**Kick-off: foldable camera quadcopter**

A consumer toy brand has asked us to develop a foldable camera quadcopter, to be built under contract. Its buyers are first-time pilots who carry it in a bag and fly indoors or outdoors in still, dry air. Volume is 100,000 a year.

**Size and mass**
- Folded, blades included: at most 185 × 100 mm in plan.
- Height, open or folded: at most 60 mm.
- Ready to fly: 100 g.

**Flight**
- Rating: 3.7 V, 26 W, 10 minutes in the air.
- Lift at 3.7 V: at least 1.4 times its own weight.
- It must take a landing with three times its weight on one foot.
- A blade that strikes something should give way. A blocked rotor must not burn out its motor.

**Camera and sensing**
- 720p video to a phone over 2.4 GHz Wi-Fi.
- The owner sets the view by hand, from level to at least 60° down, also while the aircraft stands on a table.
- It senses obstacles to the left, to the right and behind.

**Handling**
- A fingertip, 3 N at most, folds an arm or tilts the camera. Nothing may fold in flight.
- The battery comes out without tools. It charges from a 5 V micro-USB lead, and must refuse to charge below 5 °C or above 45 °C.
- The owner can change a blade with one small screwdriver.
- The box will hold a clip-on guard for each rotor. Provide something for it to grip.

**Maker**
The contract maker is a toy moulder with hand assembly lines. Its tool room accepts no more than three slides in a mould. Fitters have screwdrivers and small hand presses, and no time for adjustment beyond a simple gauge.

**Design reasoning**

**What the brief asks of the structure and the cell**

1. *Loads.* I estimate 116 g, which weighs 1.14 N. Lift must reach 1.4 × 1.14 = 1.60 N, or 0.40 N a rotor. I design for 0.55 N a rotor on a full cell. The landing case puts 3 × 1.14 = 3.4 N on one foot.

2. *Cell.* Ten minutes at 26 W takes 4.3 Wh. A 3.7 V, 1,200 mAh pouch holds 4.44 Wh and weighs 22 g. At that power, a cell under 1,170 mAh would miss the flight time.

**Folding four long arms into a bag**

3. *Arms on two levels.* Each arm runs 76 mm from hinge to rotor, but the front and rear hinges are only 52 mm apart. At one level the folded arms would collide. Side by side, they would add a pod's width, 18 mm, to each flank: 85 + 36 = 121 mm, over the limit. So the front arms sit 26 mm above the rear ones, and a rear hub passes under a front arm with 3.2 mm to spare. The price is an order of folding: rear arms first, because the front legs pass where the open rear arms stand.

4. *Three body shells.* One flat seam can't open hinges at two heights. A middle frame carries both pairs. The top cover closes the front hinges and the belly closes the rear ones.

5. *Hinges.* The fold axes are vertical, so lift can't fold an arm. Each knuckle turns on a 4 mm post with a screw through it. In flight the post sees 0.55 N × 76 mm = 42 N·mm, about 7 MPa in ABS, so the rear posts are moulded, split between two shells. A landing on one front foot brings 3.4 N × 80 mm = 270 N·mm, which in ABS would mean about 43 MPa, near its yield. The front posts are therefore stainless sleeves, 4 mm across, 0.5 mm thick and 11 mm long: 270 N·mm / 4.3 mm³ = 63 MPa, well within steel. Each sits 2 mm deep in the frame and 1.4 mm deep in the cover, round a plastic core that takes the screw. A moulded spring finger clicks past a lobe on the knuckle at each end of the 115.5° swing. It stays bent about 0.3 mm, which presses the arm on its stop.

**Driving a slow rotor from a fast motor**

6. *Geared 110 mm rotors.* For the same lift, ideal power rises as diameter falls. A 55 mm direct-driven propeller would need twice the power, and the cell has none to spare. The 110 mm rotor needs 3.8 mN·m at 8,200 rpm. A 7 × 16 mm coreless motor gives 0.9 mN·m at 39,400 rpm. Through 48:10 teeth at 88 % that is 0.9 × 4.8 × 0.88 = 3.8 mN·m.

7. *Motor lying in the arm.* An upright motor with its pinion needs about 20 mm under the hub, against 13.5 mm here. Built upward, this counts twice, because the levels stack: 56 + 13 = 69 mm, over the 60 mm limit. Hung below, it would leave the rear pods 1 mm above the ground. The motor therefore lies along the arm and drives a crown gear.

8. *Gear above pinion.* With its teeth down, the gear is pushed upward by both lift and tooth force, against the flange of the lower bush. That flange is the thrust bearing. The shaft is ground to 1.97 mm and runs in two 2 mm oil-filled bronze bushes.

9. *Hinged blades.* Each blade pivots on a pin 6.6 mm from the rotor axis. Spin throws it out, and a strike swings it back. One plate and one screw hold both blades.

**A camera 16 mm above the table**

10. *Tilt axis moved forward.* The axis is 15.7 mm above the floor. The head's lower front edge is 12.5 mm ahead of it and 7.5 mm below, a radius of 14.6 mm, so it clears the floor by 1.1 mm at the worst angle. With the axis at the middle of the cheeks the radius would be 18.6 mm, and the head would hit the table. An O-ring squeezed by a fifth onto each pivot holds the angle.

**Power, boards and wires**

11. *Battery.* The cased pack slides in from the tail onto two blades rated 10 A. The peak draw is 8.5 A. Its latch is a 10 × 1.5 mm tongue, 18 mm long. At 1.5 mm of bend, 3EIδ/L³ gives about 4.7 N at its tip. The thumb reaches only the ridges, at most 11 mm from the root, and has to press there with about 10 N. The charger reads a thermistor taped to the cell.

12. *Boards.* The flight board lies on the deck above the battery and switches each motor with a MOSFET. A shunt shows a blocked rotor as about 4 A too much, and the firmware cuts the motors within 0.1 s. In case the processor hangs, each MOSFET also has its own shunt, comparator and latch, which open it after 0.2 s above 2.5 A. That lies above the 2 A peak and below the 0.9 + 4 = 4.9 A of a motor blocked in hover, and the delay should let a motor start. The Wi-Fi module sits in the nose over vents.

13. *Wires.* Motor leads leave under the knuckle, about 4 mm from the fold axis, so folding takes little slack. The rear plugs pass through notches in the deck. The battery leads end in a 10 A plug on the flight board, because the fitters have no soldering irons. Plug and header must be bought with a key, which the model leaves out: turned round, the plug would reverse the supply and ruin the board. The camera's ribbon goes up through a slot in the nose.

**Making**

- Body shells, arms, undercovers, pod rings, hubs and their plates, sensor bezels, camera shells, bracket and caps, battery case and lid: injection-moulded ABS, with main walls about 1 mm and draft on the deep faces.
- Frame: three slides, one for each sensor port. No other mould needs more.
- Arms and undercovers: four of each, because left and right are mirror images and the rear ones step up toward the hinge.
- Blades: moulded polypropylene, in two hands.
- Pinions in PA6 and crown gears in acetal: precision moulds.
- Visor and light strips: moulded tinted polycarbonate.
- Rotor shaft: stainless wire, headed, knurled and ground.
- Hinge sleeves: 4 × 0.5 mm stainless tube, cut to 11 mm and chamfered.
- Camera face plate and barometer foam: die-cut.
- Flight, light and battery protection boards: FR4, etched and reflowed.
- Bought: motors, bushes, cell, camera and Wi-Fi modules, sensors, thermistor, power switch, connectors, O-rings and 42 thread-forming screws.

**Assembly and service**

1. Press the bushes into the arm and cement on the pod ring.
2. Press the gear on its shaft, pass the shaft up through the bushes, and press on the hub against a 0.12 mm feeler. This sets the end play.
3. Press the pinion on the motor, push the motor into its cradles and screw on the undercover.
4. Press the two hinge sleeves into the frame and glue in the obstacle sensors. Build the camera and screw it under the nose.
5. With the frame on its back, fit the battery blades, the rear arms and the belly.
6. Turn it upright. Fit the boards and front arms, plug in the leads, lay in the visor and strips, and screw on the cover from below.
7. Fit the blades, then slide in the pack.

A blade change takes one screw. A gear change means pulling the hub off its press fit.

**Check against the brief**

- *Folded plan, 185 × 100 mm:* met, about 165 × 85 mm. One rear blade on each side points forward past the nose.
- *Height, 60 mm:* met, 56.3 mm open and folded.
- *Mass, 100 g:* missed, at an estimated 116 g, with 0.5 g allowed for the parts of the motors' trips. Cell and motors alone take 34 g, and the flight time fixes the cell. I see no cheap way to shed 16 g, and a cell that much lighter couldn't keep it hovering for ten minutes: will the buyer take 116 g?
- *26 W:* to be tested. I allow 6.6 A at full throttle, 24 W. Short bursts at 8.5 A reach 31 W, over the rating: either the firmware must cap the draw at 26 / 3.7 = 7 A, or the buyer must allow them.
- *Ten minutes:* to be tested. 4.44 Wh at 26 W gives 10.2 minutes, with almost no margin if flown that hard throughout. A cell gives less than its nominal energy at 7 A, so I need its discharge curve. If that falls short, it takes a larger cell, or the buyer's word that the ten minutes mean hovering.
- *Lift, 1.4 times weight:* to be tested. An estimated 0.45 N a rotor gives 1.8 / 1.14 = 1.6 at 116 g.
- *Landing on one foot:* to be tested. 3.4 N at 80 mm puts 270 N·mm on a front hinge, at most 63 MPa in its steel sleeve. The sleeve's two seats lie 9.3 mm apart, so each takes 270 / 9.3 = 29 N. On the shallower one, in the cover, that is 29 / (4 × 1.4) = 5 MPa. The arm's knuckle is probably weaker: only its 1 mm roof joins it to the hinge tube. The stress there must be worked out before release, and the roof thickened if it is too high.
- *Blades give way:* to be tested.
- *Blocked rotor:* to be tested. Firmware alone could hang with a motor switched on, so each MOSFET's trip works without the processor. At low throttle a blocked motor may stay below 2.5 A. It can't show 4 A too much then, so the firmware may miss it too, and needs a limit that falls with the throttle. Both guards must be tried on a blocked motor at every throttle, and the trip's delay on a starting one.
- *Video and three-sided sensing:* provided. Picture and range to be tested.
- *Camera, 60° down on a table:* met, 75°.
- *Fingertip, 3 N:* to be tested. I expect 0.4 to 0.8 N at the rotor and 0.4 to 1.2 N at the lens. Creep in the bent fingers will weaken the hold.
- *No folding in flight:* to be tested. An estimated 30 mN·m of hold faces 5.7 mN·m of peak rotor torque. That is with new fingers; what creep leaves of it has yet to be worked out.
- *Battery without tools, micro-USB:* removal met, charging to be tested.
- *Charging limits:* built in, to be tested.
- *Blade change with one screwdriver:* met.
- *Guards:* each pod has two lugs and a notched nose. Fit to be tested.
- *100,000 a year, three slides, hand assembly:* slides met, with three in the frame, and hand assembly met. The volume isn't shown: mould cavities, cycle times and fitters' minutes must be reckoned with the maker. The feeler is the only gauge. The battery lid needs an ultrasonic welder and some leads a soldering iron, so the pack comes closed from a battery maker and all leads come ready soldered.

I can't release the design until the tests above are passed, the open calculations are done and the buyer has accepted the weight.

design.py (build123d, millimetres) builds the pieces and their assembly, and ends with product, the parts list, where each made piece names the folder of its shop programs. Its other words: bodies: what moves as one, the first standing still; joins: how the copies of a body hold; joints: a tree, each at 0 in the pose drawn; after: joints that move first; holds_by: the pair that keeps a setting, or hand, or load; stops: copies that meet at the end of a range; couples: gears, screws, belts and cables; followers: pushed along until they touch; cables: drawn only; order: each copy with the way it comes from, and how far; show: about six seconds of the product at work; comes_out: pulls right out; limbs: a latch, tab or flap that bends as part of its piece; yearly: how many are made in a year; spec: the ratings, loads, sizes and flows of such a product; drives: what moves each axis; tools: tool points with their payload; balances: it walks, flies, swims or balances; tolerances: datums, sizes and fits that matter, by piece. Part 1 of 3:

FILE: design.py
"""LS Drone a folding camera quadcopter. x is to its right, y toward its nose, z up."""
import functools
import math

from build123d import *


# ---------------------------------------------------------------- axes
ROTOR_X, ROTOR_Y, ARM_ANGLE = 88, 65.5, 27
FRONT_BASE, REAR_BASE = 33.5, 7.5       # undersides of the arms
HINGE = (-76, -5.5)                     # along and across the arm, from its rotor
FOLD = 115.5
CAMERA_Y, CAMERA_Z = 55.3, 15.7         # middle of the cheeks
TILT, TILT_AHEAD = 75, 4.5              # the axis lies so far ahead of it that the lens stays above the feet
TILT_Y = CAMERA_Y + TILT_AHEAD
CORNERS = {"front right": (1, 1), "front left": (-1, 1), "rear left": (-1, -1), "rear right": (1, -1)}
PROP_ANGLE = {"front right": 106, "front left": 4, "rear left": 107, "rear right": 38}

# ---------------------------------------------------------------- mouldings and screws
WALL, RIB, DRAFT = 1, 1, math.tan(math.radians(0.7))
PILOT, CLEAR, SINK = 1.1, 1.6, 3.1              # holes for 1.4 mm thread-forming screws
ARM_PILOT, ARM_CLEAR, ARM_SINK = 0.95, 1.35, 2.5    # and for 1.2 mm
BOSS, SINK_BOSS = 3.4, 5.2
GLUE_GAP = 0.12                                 # play of a cemented peg or seat

# ---------------------------------------------------------------- body: right halves of outlines, nose to tail, as (x, y, corner radius)
BELLY_Z, SPLIT_Z, WIDEST_Z, DECK_Z, FLOOR_Z, RIM_Z = 4.6, 19.3, 24.6, 25.4, 26.5, 41.1
HULL = [(19.1, 39.2, 2.5), (19.2, 15.3), (17.5, -37, 6), (14.2, -45.1, 2.5)]
KEEL = [(19.1, 33.4, 2.5), *HULL[1:]]
BELLY_SEAM_Y = -5
DECK_END_Y, DECK_WINDOW, TAIL_WINDOW, TAIL_WINDOW_Y = 30, (25, 20, 3), (15, 11, 3), -31.5
LEAD_NOTCH, RIBBON_SLOT = (11, 16.6, -19.6, -14.6, 0.8), (-4, 4, 53.5, 55.9, 0.8)      # x from and to, y from and to, corner radius
GUIDES = [(18.4, 20, 15), (18.1, 6, 15), (17.6, -10, SPLIT_Z), (16.6, -36, SPLIT_Z)]      # ribs beside the pack: outer x, y, lower end
RAIL_X, RAILS = (12.6, 13.6), [(-44.2, -21), (-11, -3), (10, 18)]      # under the pack
BELLY_VENT, BELLY_VENT_PITCH, BELLY_VENT_ROWS = (11, 1.3), 2.7, (23.5, 10.5, -2.5, -15.5)
NOSE_VENT, NOSE_VENT_Y = (5, 1.3), 49.5
SEAM = [(-50, 36.8), (3.5, 39.5), (15, RIM_Z), (65, RIM_Z), (80, 38.7)]     # (y, z) of the cover's rim
TRAY = {RIM_Z: [(10.9, 73.6, 2), (25.8, 65.8, 2), (27.3, 41), (28.2, 24.1, 1.6), (16.5, 13.3)],
        33.2: [(10.5, 70.6, 2), (25.3, 64.6, 2), (27.0, 41), (28.0, 24.1, 1.6), (16.5, 13.45)],
        29.5: [(9.6, 66.4, 2), (20.5, 62.5, 2), (24.5, 41), (27.6, 24, 1.6), (16.5, 13.6)],
        24.4: [(9, 38.6, 2), (16.5, 37.6, 2), (18.4, 34), (18.6, 16.2, 1.6), (15.5, 13.9)]}
SPONSON = [(16.8, -8.6), (27.4, -20.3, 2.5), (27.4, -34, 4), (24.4, -39.2, 8), (14.4, -45.3, 2.5)]
SPONSON_ROOT = [(15.5, -7.2), (17.9, -9.9, 2.5), (17.1, -34, 4), (16.2, -39, 8), (13.4, -44.4, 2.5)]
SPONSON_LOW, SPONSON_EDGE = 9.2, 23.2
# the roof sweeps up into the flank: how far from the edge toward the root, height, and inset; outside and inside
SPONSON_ROOF = [(0, 23.6, 0.25), (0, 23.85, 0.6), (0.54, 24.5, 0.62), (0.72, 25, 0.64), (0.84, 25.9, 0.66), (0.96, 27.7, 0.7)]
SPONSON_CEILING = [(0, 22.8, 1.2), (0.55, 23.5, 1.6), (0.71, 24.3, 1.62), (0.81, 25.6, 1.65)]
VISOR_END_Y, VISOR_H = 42.4, 2.7
LIP_OUT, LIP_W, LIP_HALF = 0.9, 1.4, 24.6      # the raised lip under the visor
EYE = [(11.5, 39), (12.5, 36.5), (17, 33.9), (21, 33.7), (23.2, 35.6), (23.8, 39)]      # (x, z)
BEAK = [(3.4, 39), (1.2, 34.6)]
STRIP_H, STRIP_T, FLANK_STRIP_L, TAIL_STRIP_L = 3, 1.3, 40, 25
PORT_D, BEZEL_D, SENSOR_D = 5, 5.9, 3
PORTS = [((18.5, 0, 32), (1, 0, 0)), ((-18.5, 0, 32), (-1, 0, 0)), ((0, -44.9, 29.8), (0, -1, 0))]
COVER = [(11.3, 74.4, 2), (26.1, 66.4, 2), (28.5, 24, 1.6), (19, 15.4, 0.5), (17.35, -37, 6), (14.1, -45, 2.5)]
ROOF_WALL, CREASE_X, COVER_EDGE_R = 1.15, 14.2, 0.8
# y, height of the middle, height of the crease, fall outside the crease
ROOF = [(-47.5, 36.5, 36.4, 0.7), (-44, 38.7, 38.6, 0.7), (-40, 40.4, 40.1, 0.7), (-35, 41.5, 41.2, 0.7), (-28, 42.6, 42.3, 0.62), (-20, 43.6, 43.3, 0.52),
        (-6, 45.1, 44.9, 0.38), (8, 46.1, 46.1, 0.28), (22, 46.5, 46.5, 0.24),
        (36, 46.1, 46.2, 0.22), (50, 44.9, 45.3, 0.17), (64, 43.4, 44.3, 0.11), (78, 41.7, 42.9, 0.08)]
# y, half width and height of the spine's edge, height of its middle
SPINE = [(-36, 7.3, 43.5, 43.8), (-22, 8.8, 44.8, 45.1), (-8, 10.3, 46, 46.4), (6, 11.4, 47, 47.4), (20, 12, 47.5, 47.8),
         (34, 12.1, 47.3, 47.4), (48, 11.9, 46.5, 46.2), (62, 11.4, 45.3, 44.7), (76, 11, 43.8, 42.9)]
SPINE_END_Y = -33
# y, inner and outer edge, and floor of the scoop beside the spine
SCOOP = [(-25.2, 10.6, 11.2, 42.4), (-23.4, 10.6, 13.4, 42.6), (-6, 11.9, 14.1, 44.5), (8, 13, 14.5, 45.8), (23, 14, 14.5, 46.5)]
BUTTON_Y, BUTTON_R, BUTTON_NECK = 13.6, 4.3, 4.6
BUTTON_SLIT, BUTTON_ARM = 0.7, 7.5
NOSE_SCREW, TAIL_SCREW, BELLY_SCREW = (21.6, 54, 35), (10.7, -35, 29), (14, 27, 10)     # z: where the two bosses meet
FOOT_X, FOOT = 14.8, [(5, -38.5, -26), (0, -37.5, -33)]
NOSE_LIGHT, TAIL_LIGHT, LIGHT_BOARD = (61, 36.5), (-39.6, 35.6), (14, 5.6, 1)

# ---------------------------------------------------------------- arms, about the rotor axis: x outward, z from the underside
ARM_HALF, ARM_H, ARM_WALL, ARM_EDGE_R, ARM_DRAFT = 5.7, 10.3, 1, 1.5, math.tan(math.radians(1))
ROOT_H, ROOT_END, ROOT_EDGE_R, REAR_ROOT_Z, END_PLAY = 7.4, -66.4, 1, 4.2, 0.2
# x at the inner and the outer flank, height, crown
ARM_TOP = {False: [(-3, -3, ARM_H, 0.5), (-52.5, -62, ARM_H, 0.5), (-55.3, -64.4, ROOT_H, 0), (-68, -68, ROOT_H, 0)],
           True: [(-3, -3, ARM_H, 0.5), (-49, -55.5, ARM_H, 0.5), (-55.5, -64, REAR_ROOT_Z + ROOT_H, 0), (-68, -68, REAR_ROOT_Z + ROOT_H, 0)]}
RAMP, RAMP_SKEW = (-48, -60), -0.9
PANEL_H = 0.3
PANEL = [(-13, -7), (-13, -5.2), (-21.3, 2), (-48, 2), (-51.5, 5.2), (-51.5, 7), (-58.5, 7), (-58.5, 5.2), (-50, -3.3), (-22, -3.3), (-19.5, -5.2), (-19.5, -7)]
VENT_PITCH, VENT, GILL, GILL_Z = 3.7, [(-23.2, 1.6), (-21.7, 1.6), (-17.3, -2.9), (-18.8, -2.9)], [(-40.4, 2.7), (-38.8, 2.7), (-42.2, 6.6), (-43.8, 6.6)], 5
POD_R, POD_H, POD_SPIGOT_R, RING_H = 9.05, 12.4, 6.5, 2.5
POD_NOSE = {0: [(10.5, 2.7, 3), (5.6, 6.9)], 7.3: [(9.8, 2.9, 3), (5.6, 6.6)]}
LUG, LUG_D, EAR_D, EAR_H = (-1, 9.35), 2.7, 4.2, 4.3
RING_PEG_D, RING_PEG_AT = 1.1, 7.3
BEAM_SCREWS, UNDER_T, LEG_PAD_T = [(-30, 0), (-44.5, 0)], 1, 1.45
ARM_SCREWS = [LUG, (LUG[0], -LUG[1]), *BEAM_SCREWS]
KNUCKLE_R = 5.4
POST_D, TUBE_D, POST_STUB = 4, 6.2, {False: 2.5, True: 1.2}      # the hinge's post and tube, and how far over the sill the post's upper part begins, front and rear
SLEEVE_T, SLEEVE_L, SLEEVE_SEAT = 0.5, 11, 2      # the front posts' steel sleeves: wall, length, and depth in the frame
BUMP_CIRCLE, BUMP_R, BUMP_H, BUMP_PAST = 4.9, 1.5, {False: 1.5, True: 4.1}, 17      # the knuckle's detent bumps
FINGER_T, FINGER_W, FINGER_NOSE, FINGER_L = 1.55, 12, 2.2, 10.5      # the finger that they click past
FINGER_AT, FINGER_ROOT = {False: 5.45, True: 5.43}, {False: 44.2, True: 25}
LEG = [(0.1, 3.3, 6.2, 8.2), (-FRONT_BASE + 0.6, 4.4, 3.3, 6.1), (-FRONT_BASE, 4.4, 2.5, 5.3)]      # z, x, thickness, width

# ---------------------------------------------------------------- drive
MODULE, PINION_TEETH, CROWN_TEETH, PRESSURE = 0.3, 10, 48, math.radians(20)
SHIFT, DEDENDUM, BACKLASH, CROWN_FACE, CROWN_WEB = 0.4, 1.5, 0.15, (7, 7.7), 0.8      # shift and dedendum in modules
MOTOR_D, MOTOR_L, MOTOR_SHAFT_D, MOTOR_X, MOTOR_Z = 7, 16, 1, -9.1, 4.9
CRADLES, CRADLE_GRIP = (-9.9, -24.4), 0.05
PINION_X, PINION_L = -8.7, 3
BUSH_BORE, BUSH_D, BUSH_L, BUSH_FLANGE, BUSH_PLAY, BUSH_PRESS = 2, 3.5, 2, (4.5, 0.5), 0.03, 0.04
PRESS, CRUSH = 0.02, 0.2                # how tight a knurled seat is, and how far a crush rib gives
PINION_PRESS, PINION_BAND, BUSH_BAND = 0.05, 0.03, 0.035      # the bands are plus or minus on the moulded bores
TUBE_Z = (8.5, 12.9)                    # the pod's bearing tube
OIL_FILM, ROTOR_PLAY = 0.02, 0.1        # lift and tooth force both hold the gear up against the lower bush; at rest it sinks deeper into mesh
HUB_Z, HUB_GRIP, HUB_BORE_L = TUBE_Z[1] + BUSH_FLANGE[1] + ROTOR_PLAY, 3.6, 4
SHAFT_D, SHAFT_TIP_D, SHAFT_Z, SHAFT_HEAD = 2.1, 1.8, 5, (3.2, 0.6)
SHAFT_L = HUB_Z + HUB_GRIP - SHAFT_Z    # the shaft's end, as headed, stays clear of the floor of the hub's bore
GEAR_HUB_L = TUBE_Z[0] - BUSH_FLANGE[1] - OIL_FILM - SHAFT_Z
GEAR_BACK = GEAR_HUB_L - 0.13

# ---------------------------------------------------------------- propeller, z from the hub's foot
HUB_L, HUB_W, HUB_PLATE_Z, BLADE_Z, HUB_TOP, PIN_X, PIN_D, EYE_D, EYE_H = 20.2, 7, 3.2, 5.9, 9.3, 6.6, 2.4, 6.2, 3
HUB_SEAT_Z, PLATE_T, PLATE_FLOOR, BLADE_SWING = 7.2, 1.1, 0.9, 124.5
# distance from the pin, leading and trailing edge, pitch angle, thickness in the middle and at the edges
BLADE = [(1.6, 2.2, -2.2, 0, 2.8, 2.6), (4.4, 3.1, -3.1, 2, 2.7, 2.2), (7.2, 4.3, -4.7, 13, 2, 1.1), (10.2, 5.5, -6.5, 20, 1.35, 0.65),
         (13.6, 5.9, -7.1, 22, 1.15, 0.6), (18, 5.7, -6.8, 22, 1.1, 0.6), (24, 5.3, -6.2, 21, 1.05, 0.6), (31, 4.8, -5.5, 19, 1, 0.6),
         (39, 4.2, -4.7, 17, 0.95, 0.6), (48.4, 3.4, -3.7, 14, 0.9, 0.6)]

# ---------------------------------------------------------------- camera
HEAD_W, HEAD_R, HEAD_L, HEAD_CORNER, HEAD_WALL, FACE_H, FACE_DROP = 19.4, 7.7, 17 - TILT_AHEAD, 2.6, 1.05, 12.8, 1.2
CHEEK_X, CHEEK_TAB, CAP_T, TRUNNION_D = (10.5, 17.4), (9.6, 4), 1.1, 3.2
RING_SEAT, COLLAR_D, COLLAR_X, REST_HALF = (4.8, 1.3), 6.7, 10.38, 1.9      # the seat squeezes a 3 x 1 O-ring by a fifth onto the trunnion
SEAT_BACK = COLLAR_X - RING_SEAT[1] - 0.92
CROSSBAR, BRACKET_SCREW = (16.8, -14.2, -8.3, 4.1), (7, -11.8, 8.3)
FIN, HEAD_PEG, HEAD_PEG_D, HEAD_SCREW, HEAD_SEAT = (5.25, 9.2, 1.7), (7.4, 5.1), 1.5, (7, -5.1), 1.5
FACE_PLATE_T, FACE_PLATE_INSET, LENS_D = 0.4, 0.8, 5.4

# ---------------------------------------------------------------- battery and boards
PACK_HALF, PACK_Y, PACK_Z, PACK_WALL, PACK_FLOOR, PACK_PLAY = 14.55, (-45.3, 24), (12.9, 25.1), 1, 1.1, 0.2
CASE_LEAD, LID_LEAD, PACK_VENT = (1.7, 0.8), (1.2, 0.5), (6, 1.2)      # the nose's lead-ins, long and high
TONGUE_HALF, LATCH_HALF, LATCH_Z, LATCH_T, LATCH_ROOT, LATCH_TIP, CATCH_Y = 7.9, 5, 5.8, 1.5, PACK_Y[0] + 2.2, -25, (-31, -28)
BARB_H, LATCH_SWING, LATCH_STOP, GRIP_PITCH, GRIP_H = 1.1, 4.7, (-3, 3, -28.3, -27), 2, 0.7
LATCH_STOP_Z = LATCH_Z + LATCH_T + (LATCH_STOP[3] - LATCH_ROOT) * math.tan(math.radians(LATCH_SWING))
CELL, CELL_Y, THERMISTOR = (25, 55, 9), -16.2, (0.6, 5, 3)
THERMISTOR_AT = (CELL[0] / 2 + THERMISTOR[0] / 2, 6, 17.5)
PACK_BOARD, PACK_BOARD_AT, PACK_PEG, PACK_POST = (26, 10, 0.8), (0, 17.7, 19.3), (-11.2, 0, 1.5), (0, -2.5)
PACK_STOP = (-12, 12, CELL_Y + CELL[1] / 2 + 0.25, PACK_BOARD_AT[1] - PACK_BOARD[1] / 2 - 0.05)      # the wall between the cell and that board
HEADER_Y, BLADE_PITCH, CONTACT, CONTACT_Z, PACK_SOCKET_H = 24.3, 2.5, (2.8, 0.5), 22.05, 3.9
HEADER_SCREW = (7.3, 26.6, CONTACT_Z)
BOARD, BOARD_Y, BOARD_Z = (27, 56, 0.8), -2, 29.2
BOARD_SCREWS = [(sx * 11, y) for y in (23.5, -27.5) for sx in (1, -1)]
WIFI, WIFI_AT, WIFI_SCREWS = (26, 18, 0.8), (0, 44.5, 31.4), [(-11, 3.5), (11, 3.5)]
# Hirose DF13 headers, 1.25 mm pitch: ways, x, y, turn
SOCKETS = {"front right": (2, 10.6, 16, 90), "front left": (2, -10.6, 16, 90), "rear left": (2, -10.6, -20.5, 90), "rear right": (2, 10.6, -20.5, 90),
           "nose light": (2, -5.2, 23, 0), "tail light": (2, 4.6, -27.2, 0),
           "right sensor": (4, 10.6, -6, 90), "left sensor": (4, -10.6, -6, 90), "tail sensor": (4, -3.4, -27.2, 0), "video": (4, -10.6, 6.5, 90)}
SOCKET_PITCH, SOCKET_H, PLUG_H = 1.25, 3.6, 5.3
SUPPLY_AT, SUPPLY_FOOT, SUPPLY_H = (3.2, 23), 1, 6      # the battery leads' plug: its place, its header's foot, and its top over the board
AERIAL_PAD, BAROMETER = (0, -23), (10.3, 6.5)
SWITCH_H, SWITCH_TRAVEL, SWITCH_GAP, FOAM = 5, 0.25, 0.25, (5, 2, 1)
LIGHT_PADS, CELL_PADS, THERMISTOR_PADS = [(0, -1.4), (0, 1.4)], [(-8.3, -3), (5.8, -3)], [(11.7, 3.7), (9.6, 3.7)]


# ================================================================ sketch and feature helpers
ON_FLOOR, HANGING = (Align.CENTER, Align.CENTER, Align.MIN), (Align.CENTER, Align.CENTER, Align.MAX)


def both(half):
    """A whole outline from its right half."""
    return [(-p[0], *p[1:]) for p in half] + half[::-1]


def oblong(x0, x1, y0, y1, r=0):
    return [(x0, y0, r), (x1, y0, r), (x1, y1, r), (x0, y1, r)]


def polar(r, angle, centre=(0, 0)):
    return centre[0] + r * math.cos(math.radians(angle)), centre[1] + r * math.sin(math.radians(angle))


def outline_edges(points, z=0, inset=0):
    """Lines and arcs at height z through (x, y, corner radius) points, moved inward by inset."""
    spots = [Vector(p[0], p[1], z) for p in points]
    turn = math.copysign(1, sum(a.cross(b).Z for a, b in zip(spots, spots[1:] + spots[:1])))
    corners = []
    for k, spot in enumerate(spots):
        a, b = (spot - spots[k - 1]).normalized(), (spots[(k + 1) % len(spots)] - spot).normalized()
        inward = Vector(0, 0, turn).cross(a + b) / (1 + a.dot(b))
        spot, r = spot + inward * inset, sum(points[k][2:])
        if not r:
            corners.append([spot])
            continue
        convex, half = math.copysign(1, a.cross(b).Z * turn), math.acos(a.dot(b)) / 2
        r = max(r - convex * inset, 0.2)
        corners.append([spot - a * r * math.tan(half), spot + (b - a).normalized() * r * (1 / math.cos(half) - 1), spot + b * r * math.tan(half)])
    edges = []
    for corner, following in zip(corners, corners[1:] + corners[:1]):
        edges += [Edge.make_three_point_arc(*corner)] if len(corner) > 1 else []
        edges.append(Edge.make_line(corner[-1], following[0]))
    return edges


def plan(points, z=0, inset=0):
    """A sketch at height z, facing up."""
    face = Face(Wire(outline_edges(points, z, inset)))
    return face if face.normal_at().Z > 0 else -face


def half_section(profile):
    """A sketch through (r, z) points, to be revolved about z."""
    return Face(Wire.make_polygon([(r, 0, z) for r, z in profile]))


def stack(*levels):
    """A ruled loft through (points, z, inset) levels; flat and conical sides stay planes and cones."""
    def side(a, b):
        corners = [a @ 0, a @ 1, b @ 1, b @ 0]
        if a.geom_type == GeomType.LINE and abs((a % 0).cross(b @ 0 - a @ 0).normalized().dot(b @ 1 - a @ 0)) < 1e-8:
            return Face(Wire.make_polygon(corners))
        if a.geom_type == GeomType.CIRCLE and math.dist(tuple(a.arc_center)[:2], tuple(b.arc_center)[:2]) + (a % 0 - b % 0).length < 1e-8:
            way = (0, 0, (a % 0).cross(a % 0.5).Z)
            return Face.revolve(Edge.make_line(a @ 0, b @ 0), math.degrees(a.length / a.radius), Axis(a.arc_center, way))
        return Face.make_surface_from_curves(a, b)
    rings = [outline_edges(*level) for level in levels]
    sides = [side(a, b) for low, high in zip(rings, rings[1:]) for a, b in zip(low, high)]
    return Solid(Shell([Face(Wire(rings[0])), *sides, Face(Wire(rings[-1]))])).fix()


def prism(points, z0, z1, inset=0):
    return Solid.extrude(plan(points, z0, inset), (0, 0, z1 - z0))


def drafted(points, root, tip, inset=0, draft=DRAFT):
    """An extrusion that narrows from its root to its tip."""
    return stack((points, root, inset), (points, tip, inset + abs(tip - root) * draft))


def peg(x, y, d, root, tip, draft=DRAFT):
    """A boss, or a core pin, that narrows from d at its root."""
    plane, h = Plane((x, y, root), x_dir=(1, 0, 0), z_dir=(0, 0, tip - root)), abs(tip - root)
    return Solid.make_cone(d / 2, d / 2 - h * draft, h, plane) if draft else Solid.make_cylinder(d / 2, h, plane)


def pin(x, y, d, z0, z1):
    return peg(x, y, d, z0, z1, 0)


def rod(start, way, d, length):
    return Solid.make_cylinder(d / 2, length, Plane(start, z_dir=way))


def block(x0, x1, y0, y1, z0, z1):
    return Solid.make_box(abs(x1 - x0), abs(y1 - y0), abs(z1 - z0), Plane((min(x0, x1), min(y0, y1), min(z0, z1))))


def across(profile, x0=-60, x1=60):
    """A (y, z) profile drawn out along x."""
    return Solid.extrude(Face(Wire.make_polygon([(x0, y, z) for y, z in profile])), (x1 - x0, 0, 0))


def along(profile, y0, y1):
    """An (x, z) profile drawn out along y."""
    return Solid.extrude(Face(Wire.make_polygon([(x, y0, z) for x, z in profile])), (0, y1 - y0, 0))


def turned(profile):
    return Solid.revolve(half_section(profile), 360, Axis.Z)


def dowel(d, length, lead=0.25):
    """A pin along z with a lead-in at its tip."""
    return turned([(0, 0), (d / 2, 0), (d / 2, length - lead), (d / 2 - lead, length), (0, length)])


def pair(*shapes):
    """Right-hand features and their left-hand twins."""
    return [*shapes, *(shape.mirror(Plane.YZ) for shape in shapes)]


def common(a, b):
    return Part(a.intersect(b).solids())


def on_line(line, y):
    (y0, z0), (y1, z1) = next(p for p in zip(line, line[1:]) if y <= p[1][0] or p[1] is line[-1])
    return z0 + (z1 - z0) * (y - y0) / (y1 - y0)


# ================================================================ places
def heading(corner):
    sx, sy = CORNERS[corner]
    return 90 - sx * (90 - sy * ARM_ANGLE)


def hand(corner):
    """+1 for the arms as drawn, whose rotors turn clockwise; -1 for their mirror images."""
    return CORNERS[corner][0] * CORNERS[corner][1]


def arm_place(corner):
    sx, sy = CORNERS[corner]
    return Pos(sx * ROTOR_X, sy * ROTOR_Y, FRONT_BASE if sy > 0 else REAR_BASE) * Rot(0, 0, heading(corner))


def on_arm(corner, x, y, z):
    return tuple((arm_place(corner) * Pos(x, y * hand(corner), z)).position)


def hub_place(corner):
    return Pos(on_arm(corner, 0, 0, HUB_Z)) * Rot(0, 0, PROP_ANGLE[corner])


def strip_place(sx):
    """The middle of a flank strip's face: x along it, z out of the wall."""
    (x0, y0), (x1, y1), y = HULL[1][:2], HULL[2][:2], -16.5
    way = Vector(sx * (x0 - x1), y0 - y1, on_line(SEAM, 0) - on_line(SEAM, y1 - y0))
    out = Vector(sx * (y0 - y1), x1 - x0, 0)
    return Plane((sx * (on_line([(y1, x1), (y0, x0)], y) - 0.35), y, on_line(SEAM, y) - STRIP_H / 2), x_dir=way * sx, z_dir=out).location


HINGE_X, HINGE_Y = on_arm("front right", *HINGE, 0)[:2]
FRONT_SILL, REAR_SILL = FRONT_BASE - END_PLAY / 2, REAR_BASE + REAR_ROOT_Z - END_PLAY / 2
TAIL_STRIP = Plane((0, HULL[3][1] + 0.35, on_line(SEAM, HULL[3][1]) - STRIP_H / 2), x_dir=(1, 0, 0), z_dir=(0, -1, 0)).location
HEAD = Plane((0, TILT_Y, CAMERA_Z), x_dir=(-1, 0, 0), z_dir=(0, 1, 0)).location
PORT_PLACES = [Plane(at, z_dir=way).location for at, way in PORTS]
UPWARD = Rot(180, 0, 0)


# ================================================================ arms
def arm_plan():
    return [(-4, -ARM_HALF), (-4, ARM_HALF), (ROOT_END, ARM_HALF), polar(5, 78, HINGE), (HINGE[0] - 2, HINGE[1]), polar(5.1, -62, HINGE), (ROOT_END, -ARM_HALF)]


def root_z(rear):
    return REAR_ROOT_Z if rear else 0


def arm_top(rear, grow):
    """All that lies under the arm's crowned back, grown by so much."""
    def section(inner, outer, h, crown):
        shift = 0 if rear or inner > -50 else -0.6 * grow
        spot = lambda y, z: Vector((inner + outer) / 2 + (outer - inner) * y / (2 * ARM_HALF) + shift, y, z)
        y, z, r = ARM_HALF - ARM_EDGE_R, h - crown - ARM_EDGE_R, ARM_EDGE_R + grow
        edges = [Edge.make_line(spot(-y - r - 1, -2), spot(y + r + 1, -2))]
        for s in (1, -1):
            edges += [Edge.make_line(spot(s * (y + r + 1), -2), spot(s * (y + r), z)),
                      Edge.make_three_point_arc(spot(s * (y + r), z), spot(s * (y + r * 0.707), z + r * 0.707), spot(s * y, z + r)),
                      Edge.make_line(spot(s * y, z + r), spot(0, h + grow))]
        return Wire(edges)
    return Solid.make_loft([section(*row) for row in ARM_TOP[rear]], ruled=True)


def arm_bed(rear, lift=0):
    """All that lies below the arm's underside, lifted by so much."""
    line = [(90, 0), (RAMP[0], 0), (RAMP[1], REAR_ROOT_Z), (-190, REAR_ROOT_Z)] if rear else [(90, 0), (-190, 0)]
    profile = [(x - 50 * RAMP_SKEW, -50, z + lift) for x, z in [*line, (-190, -70), (90, -70)]]
    return Solid.extrude(Face(Wire.make_polygon(profile)), (100 * RAMP_SKEW, 100, 0))


def arm_beam(rear, grow):
    sides = lambda top: drafted(arm_plan(), -1, top, -grow - ARM_DRAFT, ARM_DRAFT).fuse(peg(*HINGE, 2 * (KNUCKLE_R + grow), root_z(rear) - 1, top))
    root = sides(root_z(rear) + ROOT_H + grow)
    if grow == 0:
        root = root.fillet(ROOT_EDGE_R, root.edges().group_by(Axis.Z)[-1])
    return common(sides(14), arm_top(rear, grow)).fuse(common(root, block(-90, ROOT_END + 0.3, -15, 9, -2, 14)))


@functools.cache
def arm_room(rear, wall=ARM_WALL):
    r = POD_R - wall
    pod = turned([(0, -1), (r, -1), (r - 0.16, POD_H - wall), (POD_SPIGOT_R - wall, POD_H - wall), (POD_SPIGOT_R - wall - 0.3, POD_H + 0.5 - wall),
                  (0, POD_H + 0.5 - wall)])
    return arm_beam(rear, -wall).fuse(pod)


def ear_notches():
    """Where the undercover's ears come up through the pod's wall."""
    return [drafted(oblong(LUG[0] - EAR_D / 2 - 0.12, LUG[0] + EAR_D / 2 + 0.12, s * 6.5, s * 13), -1, EAR_H) for s in (1, -1)]


def saddle(x, root, tip, inset=0, grip=0):
    """A rib across the arm with a half-round seat for the motor's can."""
    half = ARM_HALF - ARM_WALL + 0.3 - inset
    return drafted(oblong(x - RIB / 2 - 0.05, x + RIB / 2 + 0.05, -half, half), root, tip).cut(rod((x - 2, 0, MOTOR_Z), (1, 0, 0), MOTOR_D - grip, 4))


def cradle(x):
    """A saddle whose cheeks reach past the can's middle and pinch it."""
    r = (MOTOR_D - CRADLE_GRIP) / 2
    mouth = both([(r, MOTOR_Z), (r, MOTOR_Z - 0.6), (r + 0.3, MOTOR_Z - 1.2), (r + 0.3, 0)])
    return saddle(x, ARM_H - 0.85, MOTOR_Z - 1.1, grip=CRADLE_GRIP).cut(across(mouth, x - 2, x + 2))


def bush_seat():
    """One bore for both bushes, so that they line up."""
    r, (low, high) = (BUSH_D - BUSH_PRESS) / 2, TUBE_Z
    return turned([(0, low), (r + 0.2, low), (r, low + 0.3), (r, high - 0.3), (r + 0.2, high), (0, high)])


def detent_bump(rear):
    """Its top is a ramp, up which the finger rides as the shells close."""
    h = BUMP_H[rear]
    return turned([(0, 0), (BUMP_R, 0), (BUMP_R - h * DRAFT, h), (BUMP_R - 0.7, h + 1), (0, h + 1)])


@functools.cache
def make_arm(rear):
    low, top = root_z(rear), root_z(rear) + ROOT_H
    nose = lambda z: ([*POD_NOSE[z], *((x, -y, *r) for x, y, *r in POD_NOSE[z][::-1])], z)
    with BuildPart() as arm:
        # beam with its raised panel, and the pod with the lugs and the notched nose that take a guard
        add(arm_beam(rear, 0))
        add(common(arm_beam(rear, PANEL_H), drafted(PANEL, -1, 14)))
        revolve(half_section([(0, 0), (POD_R, 0), (POD_R - 0.17, POD_H), (POD_SPIGOT_R - 0.05, POD_H), (POD_SPIGOT_R - 0.1, POD_H + 0.5), (0, POD_H + 0.5)]),
                Axis.Z)
        add(stack(*map(nose, POD_NOSE)).cut(drafted(oblong(8.9, 12, -2.3, 2.3), 8, 1.5)))
        add(arm_room(rear), mode=Mode.SUBTRACT)
        add([peg(LUG[0], s * LUG[1], LUG_D, EAR_H - 0.5, POD_H - 0.6) for s in (1, -1)])
        # bearing tube, motor seat, screw bosses and hinge tube
        add(peg(0, 0, BUSH_D + 2.3, POD_H, TUBE_Z[0]))
        add([cradle(x) for x in CRADLES])
        add([drafted(oblong(x, x + RIB, -3.5, 3.5), ARM_H - 0.8, MOTOR_Z + 2.1) for x in (MOTOR_X + 0.05, MOTOR_X - MOTOR_L - RIB - 0.3)])
        add([peg(*at, 3.1, ARM_H - 0.7, 2.4) for at in BEAM_SCREWS])
        add(peg(*HINGE, TUBE_D + 0.1, top - 0.5, low - 0.5))
        # one bump lies against the detent finger when the arm is open, the other when it is folded
        for angle in (180 - ARM_ANGLE + BUMP_PAST, 180 - ARM_ANGLE + FOLD - BUMP_PAST):
            add(detent_bump(rear).moved(Pos(*polar(BUMP_CIRCLE, angle, HINGE), low)).cut(pin(*HINGE, 2 * KNUCKLE_R - 1, -2, 14)))
        add([arm_bed(rear), *ear_notches()], mode=Mode.SUBTRACT)
        bore = (POST_D + 0.14) / 2      # straight round a front sleeve, drafted round a moulded rear post
        add(turned([(0, low - 1), (bore + 0.35, low - 1), (bore + 0.35, low), (bore + rear * ROOT_H * DRAFT, low + 0.3), (bore, top - 0.3), (bore + 0.3, top),
                    (bore + 0.3, top + 1), (0, top + 1)]).moved(Pos(*HINGE)), mode=Mode.SUBTRACT)
        add(bush_seat(), mode=Mode.SUBTRACT)
        add([peg(*at, ARM_PILOT + 0.05, 2.3, 8.2) for at in ARM_SCREWS], mode=Mode.SUBTRACT)
        with Locations((0, 0, POD_H)), PolarLocations(RING_PEG_AT, 3):
            Hole((RING_PEG_D + GLUE_GAP) / 2, 1.5)
        # cooling slots over the motor, and gills over the outer edge
        for k in range(3):
            add([drafted(VENT, 12, ARM_H - 1.9).moved(Pos(k * VENT_PITCH, 0)), drafted(GILL, 12, GILL_Z).moved(Pos(k * VENT_PITCH, 0))], mode=Mode.SUBTRACT)
    return arm.part


def make_mirrored_arm(rear):
    with BuildPart() as arm:
        mirror(make_arm(rear), about=Plane.XZ)
    return arm.part


def undercover_sinks():
    return [peg(x, y, ARM_SINK + 0.05, -1, 1.2) for x, y in ARM_SCREWS]


@functools.cache
def make_undercover(rear):
    """Closes the arm from below and shuts the motor in its saddles; the front ones carry the legs."""
    inset, floor = ARM_WALL + 0.12 + (0.08 if rear else 0), UNDER_T + 0.04 if rear else LEG_PAD_T
    with BuildPart() as cover:
        extrude(plan(arm_plan(), 0, inset), amount=6)
        Cylinder(POD_R - ARM_WALL - 0.12, 6, align=ON_FLOOR)
        add(pin(*HINGE, 2 * KNUCKLE_R, -1, 7), mode=Mode.SUBTRACT)
        add(arm_bed(rear, UNDER_T + 0.04), mode=Mode.INTERSECT)
        if not rear:        # the floor is thicker over the leg
            add(pin(0, 0, 2 * (POD_R - ARM_WALL - 0.12), 0, floor))
        for s in (1, -1):
            ear = drafted([(LUG[0] - EAR_D / 2, s * 6.9), (LUG[0] + EAR_D / 2, s * 6.9),
                           *((LUG[0] + k * EAR_D / 2, s * (LUG[1] + EAR_D / 2), EAR_D / 2 - 0.1) for k in (1, -1))], 0, EAR_H)
            add(ear.cut(peg(0, 0, 2 * (POD_R - ARM_WALL), EAR_H + 0.5, floor)))
        # saddles, each with a crush rib that presses the motor up into the arm's
        crest = MOTOR_Z - MOTOR_D / 2 + CRUSH
        for x in CRADLES:
            add([saddle(x, 0.5, MOTOR_Z - 1.3, 0.55), across([(-0.5, crest - 0.5), (0.5, crest - 0.5), (0, crest)], x - 0.4, x + 0.4)])
        add([peg(*at, ARM_SINK + 2, 0.5, 2.4) for at in BEAM_SCREWS])
        add(arm_bed(rear), mode=Mode.SUBTRACT)
        if not rear:
            section = lambda x, t, w: oblong(x - t / 2, x + t / 2, -w / 2, w / 2, 1.1)
            add(stack(*((section(*row[1:]), row[0]) for row in LEG)))
            add(stack((section(*LEG[0][1:]), 1.5, 1), (section(4.2, 3.8, 6.45), -27, 1.05)), mode=Mode.SUBTRACT)
        add(undercover_sinks(), mode=Mode.SUBTRACT)
        add([pin(x, y, ARM_CLEAR, 0, 5) for x, y in ARM_SCREWS], mode=Mode.SUBTRACT)
        # motor vents
        with BuildSketch():
            with Locations((MOTOR_X - MOTOR_L / 2, 0)), GridLocations(2.7, 0, 4, 1):
                SlotOverall(5, 1.2, rotation=90)
        extrude(amount=2, both=True, mode=Mode.SUBTRACT)
    return cover.part


def make_mirrored_undercover(rear):
    with BuildPart() as cover:
        mirror(make_undercover(rear), about=Plane.XZ)
    return cover.part


def make_pod_ring():
    with BuildPart() as ring:
        revolve(half_section([(POD_SPIGOT_R, 0), (POD_R - 0.55, 0), (POD_R - 0.35, 0.25), (POD_R - 0.45, 1.2), (POD_R - 1.45, RING_H),
                              (POD_SPIGOT_R + 0.5, RING_H), (POD_SPIGOT_R + 0.05, RING_H - 0.4)]), Axis.Z)
        with PolarLocations(RING_PEG_AT, 3):        # pegs
            add(dowel(RING_PEG_D, 1.2, 0.15).moved(UPWARD))
        with PolarLocations(0, 6):
            add(drafted(oblong(POD_R - 1.4, 10, -1.35, 1.35), 3, 1), mode=Mode.SUBTRACT)
    return ring.part


# ================================================================ drive
def make_motor_can():
    """Coreless motor, 7 x 16: can, magnet and brush cap. The shaft points along z."""
    with BuildPart() as can:
        Cylinder(MOTOR_D / 2, MOTOR_L, align=HANGING)
        chamfer(can.edges().filter_by(GeomType.CIRCLE), 0.2)
        revolve(half_section([(0, -14.2), (3.1, -14.2), (3.1, -1.4), (2.45, -1.4), (2.45, -13), (0, -13)]), Axis.Z, mode=Mode.SUBTRACT)
        Hole(MOTOR_SHAFT_D / 2 + 0.02, 14.6)
    return can.part


def make_motor_rotor():
    """Its shaft, knurled for the pinion, and its cup winding."""
    with BuildPart() as rotor:
        add(dowel(MOTOR_SHAFT_D, 18.5, 0.15).moved(Pos(0, 0, -14.5)))
        revolve(half_section([(0, -14.1), (3, -14.1), (3, -1.6), (2.55, -1.6), (2.55, -13.1), (0, -13.1)]), Axis.Z)
    return rotor.part


PITCH_R = MODULE * PINION_TEETH / 2
BASE_R = PITCH_R * math.cos(PRESSURE)


def tooth_half(r):
    """Half the angle that a pinion tooth takes up at radius r, in radians."""
    involute = lambda r: math.tan(a := math.acos(min(BASE_R / r, 1))) - a
    return (math.pi / 2 + 2 * SHIFT * math.tan(PRESSURE)) / PINION_TEETH + involute(PITCH_R) - involute(r)


def make_pinion():
    base, root, tip = BASE_R, PITCH_R + (SHIFT - DEDENDUM) * MODULE, PITCH_R + (SHIFT + 1) * MODULE
    half = lambda r: math.degrees(tooth_half(r))
    radii = (base, PITCH_R + 0.1, tip)
    with BuildPart() as pinion:
        with BuildSketch():
            with BuildLine():
                for k in range(PINION_TEETH):
                    a, step = k * 360 / PINION_TEETH, 360 / PINION_TEETH
                    for s in (-1, 1):
                        Line(polar(root, a + s * half(base)), polar(base, a + s * half(base)))
                        ThreePointArc(*(polar(r, a + s * half(r)) for r in radii))
                    Line(polar(tip, a - half(tip)), polar(tip, a + half(tip)))
                    Line(polar(root, a + half(base)), polar(root, a + step - half(base)))
            make_face()
            Circle((MOTOR_SHAFT_D - PINION_PRESS) / 2, mode=Mode.SUBTRACT)
        extrude(amount=PINION_L)
    return pinion.part


def crown_gap(x, radius, tip, root):
    """The section of a tooth space: the rack that rolls on the pinion at this radius of the crown."""
    rolling = radius * PINION_TEETH / CROWN_TEETH
    slope = math.tan(math.acos(BASE_R / rolling))
    half = lambda z: rolling * tooth_half(rolling) + (rolling + MOTOR_Z - SHAFT_Z - z) * slope + BACKLASH / 2
    return Wire.make_polygon([(x, s * half(z), z) for s, z in ((-1, root), (1, root), (1, tip - 0.03), (-1, tip - 0.03))])


def make_crown_gear():
    """A spoked face gear that lies over the pinion, teeth downward; z = 0 lies on the shaft's head."""
    line = MOTOR_Z + PITCH_R + SHIFT * MODULE - SHAFT_Z
    tip, root, web = line - MODULE, line + DEDENDUM * MODULE, GEAR_BACK - CROWN_WEB
    (inner, outer), bore, hub = CROWN_FACE, (SHAFT_D - PRESS) / 2, BUSH_FLANGE[0] / 2 - 0.1
    with BuildPart() as gear:
        revolve(half_section([(bore + 0.2, 0), (hub - 0.05, 0), (hub, web), (inner, web), (inner, tip), (outer, tip), (outer, GEAR_BACK), (hub, GEAR_BACK),
                              (hub, GEAR_HUB_L), (bore, GEAR_HUB_L), (bore, 0.3)]), Axis.Z)
        with PolarLocations(0, CROWN_TEETH):
            add(Solid.make_loft([crown_gap(inner - 0.05, inner, tip, root), crown_gap(outer + 0.02, outer, tip, root)], ruled=True), mode=Mode.SUBTRACT)
        with PolarLocations(0, 6):
            add(prism([(*polar(2.8, -15), 0.3), (*polar(6, -24), 0.5), (6.2, 0), (*polar(6, 24), 0.5), (*polar(2.8, 15), 0.3)], 0, GEAR_HUB_L), mode=Mode.SUBTRACT)
    return gear.part


def shaft_profile(stock=0):
    """stock: what is left on the journal for grinding."""
    seat, journal, tip, (head_d, head_h) = SHAFT_D / 2, (BUSH_BORE - BUSH_PLAY) / 2 + stock, SHAFT_TIP_D / 2, SHAFT_HEAD
    return [(0, -head_h), (head_d / 2 - 0.2, -head_h), (head_d / 2, 0.2 - head_h), (head_d / 2, 0), (seat, 0), (seat, GEAR_HUB_L - 0.4),
            (journal, GEAR_HUB_L - 0.2), (journal, SHAFT_L - HUB_GRIP), (tip, SHAFT_L - HUB_GRIP + 0.1), (tip, SHAFT_L - 0.2), (tip - 0.1, SHAFT_L),
            (0, SHAFT_L)]


def make_rotor_shaft():
    """Headed wire, knurled under the head for the gear and at the tip for the hub, and ground between."""
    with BuildPart() as shaft:
        revolve(half_section(shaft_profile()), Axis.Z)
    return shaft.part


def make_bush():
    """Oil-filled sintered bronze; the lower one's flange is the thrust bearing."""
    bore, r, (flange_d, flange_t) = BUSH_BORE / 2, BUSH_D / 2, BUSH_FLANGE
    with BuildPart() as bush:
        revolve(half_section([(bore + 0.1, -BUSH_L), (r - 0.2, -BUSH_L), (r, 0.2 - BUSH_L), (r, 0), (flange_d / 2, 0), (flange_d / 2, flange_t),
                              (bore + 0.15, flange_t), (bore, flange_t - 0.15), (bore, 0.1 - BUSH_L)]), Axis.Z)
    return bush.part


# ================================================================ propellers
def make_hub():
    with BuildPart() as hub:
        with BuildSketch(Plane.XY.offset(HUB_PLATE_Z)):
            SlotOverall(HUB_L, HUB_W)
        extrude(amount=PLATE_T)
        add([peg(0, 0, 4.6, HUB_PLATE_Z, 0), peg(0, 0, 4.6, HUB_PLATE_Z + PLATE_T, HUB_SEAT_Z)])
        add([peg(s * PIN_X, 0, PIN_D, HUB_PLATE_Z + PLATE_T, HUB_TOP - PLATE_T - 0.1) for s in (1, -1)])
        chamfer(hub.edges().group_by(Axis.Z)[-1], 0.15)
        bore = (SHAFT_TIP_D - PRESS) / 2
        revolve(half_section([(0, 0), (bore + 0.2, 0), (bore, 0.3), (bore, HUB_BORE_L), (PILOT / 2, HUB_BORE_L), (PILOT / 2, HUB_SEAT_Z), (0, HUB_SEAT_Z)]),
                Axis.Z, mode=Mode.SUBTRACT)
    return hub.part


def make_hub_plate():
    """Keeps the blades on; the hub's pins key it. z = 0 lies on the hub's boss."""
    top = HUB_TOP - HUB_SEAT_Z
    with BuildPart() as plate:
        with BuildSketch(Plane.XY.offset(top - PLATE_T)):
            SlotOverall(HUB_L, HUB_W)
        extrude(amount=PLATE_T)
        fillet(plate.edges().group_by(Axis.Z)[-1], 0.4)
        add([pin(0, 0, 4.8, 0, top - PLATE_T), *(pin(s * PIN_X, 0, PIN_D + 2, BLADE_Z + EYE_H / 2 + 0.1 - HUB_SEAT_Z, top - PLATE_T) for s in (1, -1))])
        with Locations(UPWARD), GridLocations(2 * PIN_X, 0, 2, 1):
            Hole((PIN_D + 0.05) / 2, top - PLATE_T)
        with Locations((0, 0, top)):
            CounterBoreHole(CLEAR / 2, (SINK - 0.1) / 2, top - PLATE_FLOOR)
    return plate.part


def blade_rows(count=17):
    """The blade's sections at even steps."""
    steps = [BLADE[0][0] + (BLADE[-1][0] - BLADE[0][0]) * k / (count - 1) for k in range(count)]
    return [[on_line([(row[0], row[i]) for row in BLADE], x) for i in range(len(BLADE[0]))] for x in steps]


def camber_line(row, side):
    """Leading edge, middle and trailing edge of a blade section."""
    x, lead, trail, pitch = row[:4]
    slope, middle = math.tan(math.radians(pitch)), (lead + trail) / 2
    return [Vector(x, side * y, y * slope + lift) for y, lift in ((lead, 0), (middle, 0.002 * pitch * (lead - trail)), (trail, 0))]


def make_blade(side):
    """side 1 lifts when it turns anticlockwise, -1 clockwise."""
    def section(row):
        line, rises = camber_line(row, side), [Vector(0, 0, t / 2) for t in (row[5], row[4], row[5])]
        upper, lower = [p + r for p, r in zip(line, rises)], [p - r for p, r in zip(line, rises)]
        return Wire([Edge.make_three_point_arc(*upper), Edge.make_line(upper[2], lower[2]), Edge.make_three_point_arc(*lower[::-1]),
                     Edge.make_line(lower[0], upper[0])])
    with BuildPart() as blade:
        add(Solid.make_loft([section(row) for row in blade_rows()]))
        Cylinder(EYE_D / 2, EYE_H)
        with Locations(Pos(0, 0, -EYE_H / 2) * UPWARD):
            CounterSinkHole(PIN_D / 2 + 0.1, PIN_D / 2 + 0.4, counter_sink_angle=90)
    return blade.part


# ================================================================ body shells
def below_seam(drop=0):
    return across([*((y, z - drop) for y, z in [(-90, SEAM[0][1]), *SEAM, (120, SEAM[-1][1])]), (120, -40), (-90, -40)], -70, 70)

def hull():
    return stack((both(KEEL), BELLY_Z, 0.22), (both(HULL), WIDEST_Z, 0), (both(HULL), RIM_Z + 0.5, 0.25))


@functools.cache
def tray():
    return stack(*((both(TRAY[z]), z + 0.01 * (z == RIM_Z)) for z in sorted(TRAY)))


@functools.cache
def tray_room(wall=WALL):
    k = wall / WALL
    levels = zip(sorted(TRAY), (1.1, 1, 0.3, 0.9), (0.85, 1, 1.2, 1.05))
    return stack(*((both(TRAY[z]), z + lift * k, inset * k) for z, lift, inset in levels)).cut(block(-40, 40, 0, 90, 0, FLOOR_Z - WALL + wall))


def upper_rooms(wall=WALL):
    """The frame's hollows that open upward: over the deck, in the nose, and the cable well behind the belly's front wall."""
    slack = WALL - wall
    deck = drafted(both([(19.15, 32), *HULL[1:]]), RIM_Z + 1, FLOOR_Z - slack, 1.2 - slack)
    well = stack(*((both([(x + slack, y + slack, 1.2), (x + slack, DECK_END_Y)]), z) for x, y, z in ((17.72, 31.5, 3), (18, 38.7, 27))))
    return [deck, tray_room(wall), well]


def sponson_at(share):
    return both([tuple(a + share * (b - a) for a, b in zip(edge, root)) for edge, root in zip(SPONSON, SPONSON_ROOT)])


def lower_rooms(wall=WALL):
    """The battery tunnel and the hollow sponsons."""
    slack = WALL - wall
    tunnel = drafted(both([(19.1, DECK_END_Y + 1.7), *HULL[1:]]), 3, DECK_Z + slack, 1.28 - slack)
    sponson = stack((both(SPONSON), SPLIT_Z - 1, 1.05 - slack), *((sponson_at(share), z + slack, inset - slack) for share, z, inset in SPONSON_CEILING))
    return [tunnel, sponson.cut(block(-40, 40, -60, 0, DECK_Z + slack, 40))]


def pack_mouth(root, tip):
    return drafted(oblong(-PACK_HALF - PACK_PLAY - 0.1, PACK_HALF + PACK_PLAY + 0.1, -50, -40), root, tip)


def visor_zone(grow=0):
    """The band round the nose, with its two eyes and its beak."""
    band = block(-40, 40, VISOR_END_Y - grow, 90, 20, 50).cut(below_seam(VISOR_H + grow))
    window = lambda points: Solid.extrude(Plane.XZ * plan(points, -90, -grow), (0, -28, 0))
    return band.fuse(*pair(window([(x, z, 2 * (z < 39)) for x, z in EYE])), window(both(BEAK)))


def strip_notch(place, length):
    return block(-length / 2 - 0.1, length / 2 + 0.1, -STRIP_H / 2 - 0.05, 6, -STRIP_T - 0.2, 2).moved(place)


def pocket(rear):
    """The right-hand hinge opening. Its two edges are the arm's stops."""
    corner, sill = ("rear right", REAR_SILL) if rear else ("front right", FRONT_SILL)
    def folded(x, y):
        r, a = math.dist((x, y), HINGE), math.degrees(math.atan2(y - HINGE[1], x - HINGE[0]))
        return polar(r, a - FOLD, HINGE)
    edge = [(-55, ARM_HALF), *arm_plan()[2:4], HINGE, *(folded(*p) for p in (*arm_plan()[-2:], (-55, -ARM_HALF))), polar(30, -55, HINGE)]
    return drafted([on_arm(corner, x, y, 0)[:2] for x, y in edge], sill, sill + 10, root_z(rear) * ARM_DRAFT - 0.03, -DRAFT)


def hinge_foot(rear):
    return Vector(HINGE_X, -HINGE_Y, REAR_SILL) if rear else Vector(HINGE_X, HINGE_Y, FRONT_SILL)


def hinge_seat(rear, foot):
    """The pad under a knuckle, and at the rear the lower part of the post. The frame has the long part of a rear post, and holds a front one's sleeve;
    these carry the arm until the shells close."""
    (x, y, sill), r, h = hinge_foot(rear), POST_D / 2 + 0.09, POST_STUB[rear]
    stub = turned([(0, 0), (r, 0), (r - h * DRAFT, h - 0.3), (r - h * DRAFT - 0.3, h), (0, h)])
    return [peg(x, y, TUBE_D + 0.2, foot, sill), *([stub.moved(Pos(x, y, sill))] if rear else [])]


def hinge_post(rear, root, shoulder):
    """The upper part of a hinge post, with the fins that bear on the knuckle."""
    x, y, sill = hinge_foot(rear)
    tip, r = sill + POST_STUB[rear], lambda z: POST_D / 2 + (z - shoulder) * DRAFT
    post = turned([(0, tip), (r(tip) - 0.3, tip), (r(tip), tip + 0.3), (r(root), root), (0, root)])
    fins = [drafted(oblong(-a, a, -b, b), root, shoulder) for a, b in ((3.8, 0.58), (0.58, KNUCKLE_R - 0.6))]
    rooms = [peg(0, 0, PILOT + 0.05, tip - 0.1, tip + 5)]
    if not rear:        # the post is a core within the steel sleeve, whose upper end sits in a boss
        top, seat, core = sill - SLEEVE_SEAT + SLEEVE_L, POST_D / 2 + 0.05, POST_D / 2 - SLEEVE_T - 0.05
        low = core - (top - tip - 0.3) * DRAFT
        fins.append(peg(0, 0, TUBE_D, root, shoulder))
        rooms.append(turned([(low - 0.5, tip - 0.2), (seat, tip - 0.2), (seat, top), (core, top), (low, tip + 0.3)]))
    return post.fuse(*fins).cut(*rooms).moved(Pos(x, y))


def detent_finger(rear):
    """A tapered spring finger that hangs inboard of a knuckle and presses it against its stop."""
    x, y = HINGE_X - FINGER_AT[rear], -HINGE_Y if rear else HINGE_Y
    level = lambda w, down, lead=0: (oblong(x - FINGER_T, x, y - w / 2, y + w / 2, 0.6), FINGER_ROOT[rear] - down, (down + 1) * DRAFT + lead)
    return stack(level(FINGER_W, -1), level(FINGER_W, 0), level(FINGER_NOSE, FINGER_L - 1.7), level(FINGER_NOSE, FINGER_L - 0.3),
                 level(FINGER_NOSE, FINGER_L, 0.2))


def sunk(x, y, seat, start=0):
    """The counterbore for a screw that goes in from below."""
    return peg(x, y, SINK + 2 * (seat - start) * DRAFT, start, seat)


def frame_sinks():
    return pair(sunk(HINGE_X, HINGE_Y, FRONT_SILL - SLEEVE_SEAT - 1, 24), sunk(*NOSE_SCREW[:2], NOSE_SCREW[2] - 2, 24), sunk(*TAIL_SCREW[:2], TAIL_SCREW[2] - 2, 24))


def frame_notches():
    """What is cut down into the frame's rim."""
    return [*pair(pocket(False)), visor_zone(0.05), *(strip_notch(strip_place(s), FLANK_STRIP_L) for s in (1, -1)), strip_notch(TAIL_STRIP, TAIL_STRIP_L)]


def port_pins(length=2):
    """The sensor ports, each with a seat for its bezel's flange."""
    bore, seat = (PORT_D + GLUE_GAP) / 2, BEZEL_D / 2 + 0.05
    return [turned([(0, -3), (bore, -3), (bore, 0), (seat, 0), (seat, length), (0, length)]).moved(place) for place in PORT_PLACES]


def keeper(place, x):
    """A post that backs a light strip."""
    at = (place * Pos(x, -STRIP_H / 2 - 0.9, -STRIP_T - 1.05)).position
    turn = Pos(at.X, at.Y) * Rot(0, 0, math.degrees(math.atan2(place.z_axis.direction.Y, place.z_axis.direction.X)))
    return [drafted(oblong(-1.5, 0.1, -0.65, 0.65), DECK_Z + 0.5, at.Z + 3).moved(turn),
            drafted(oblong(-0.5, 1.7, -0.62, 0.62), DECK_Z + 0.5, at.Z - 0.1).moved(turn)]


def board_slot(y, z, foot):
    """Two slotted posts for a light board."""
    w, h, t = LIGHT_BOARD
    post = drafted(oblong(w / 2 - 1, w / 2 + 1.2, y - 1.6, y + 1.6), foot, z + 0.1)
    return pair(post.cut(block(0, w / 2 + 0.05, y - t / 2 - 0.03, y + t / 2 + 0.03, z - h / 2, z + 5)))
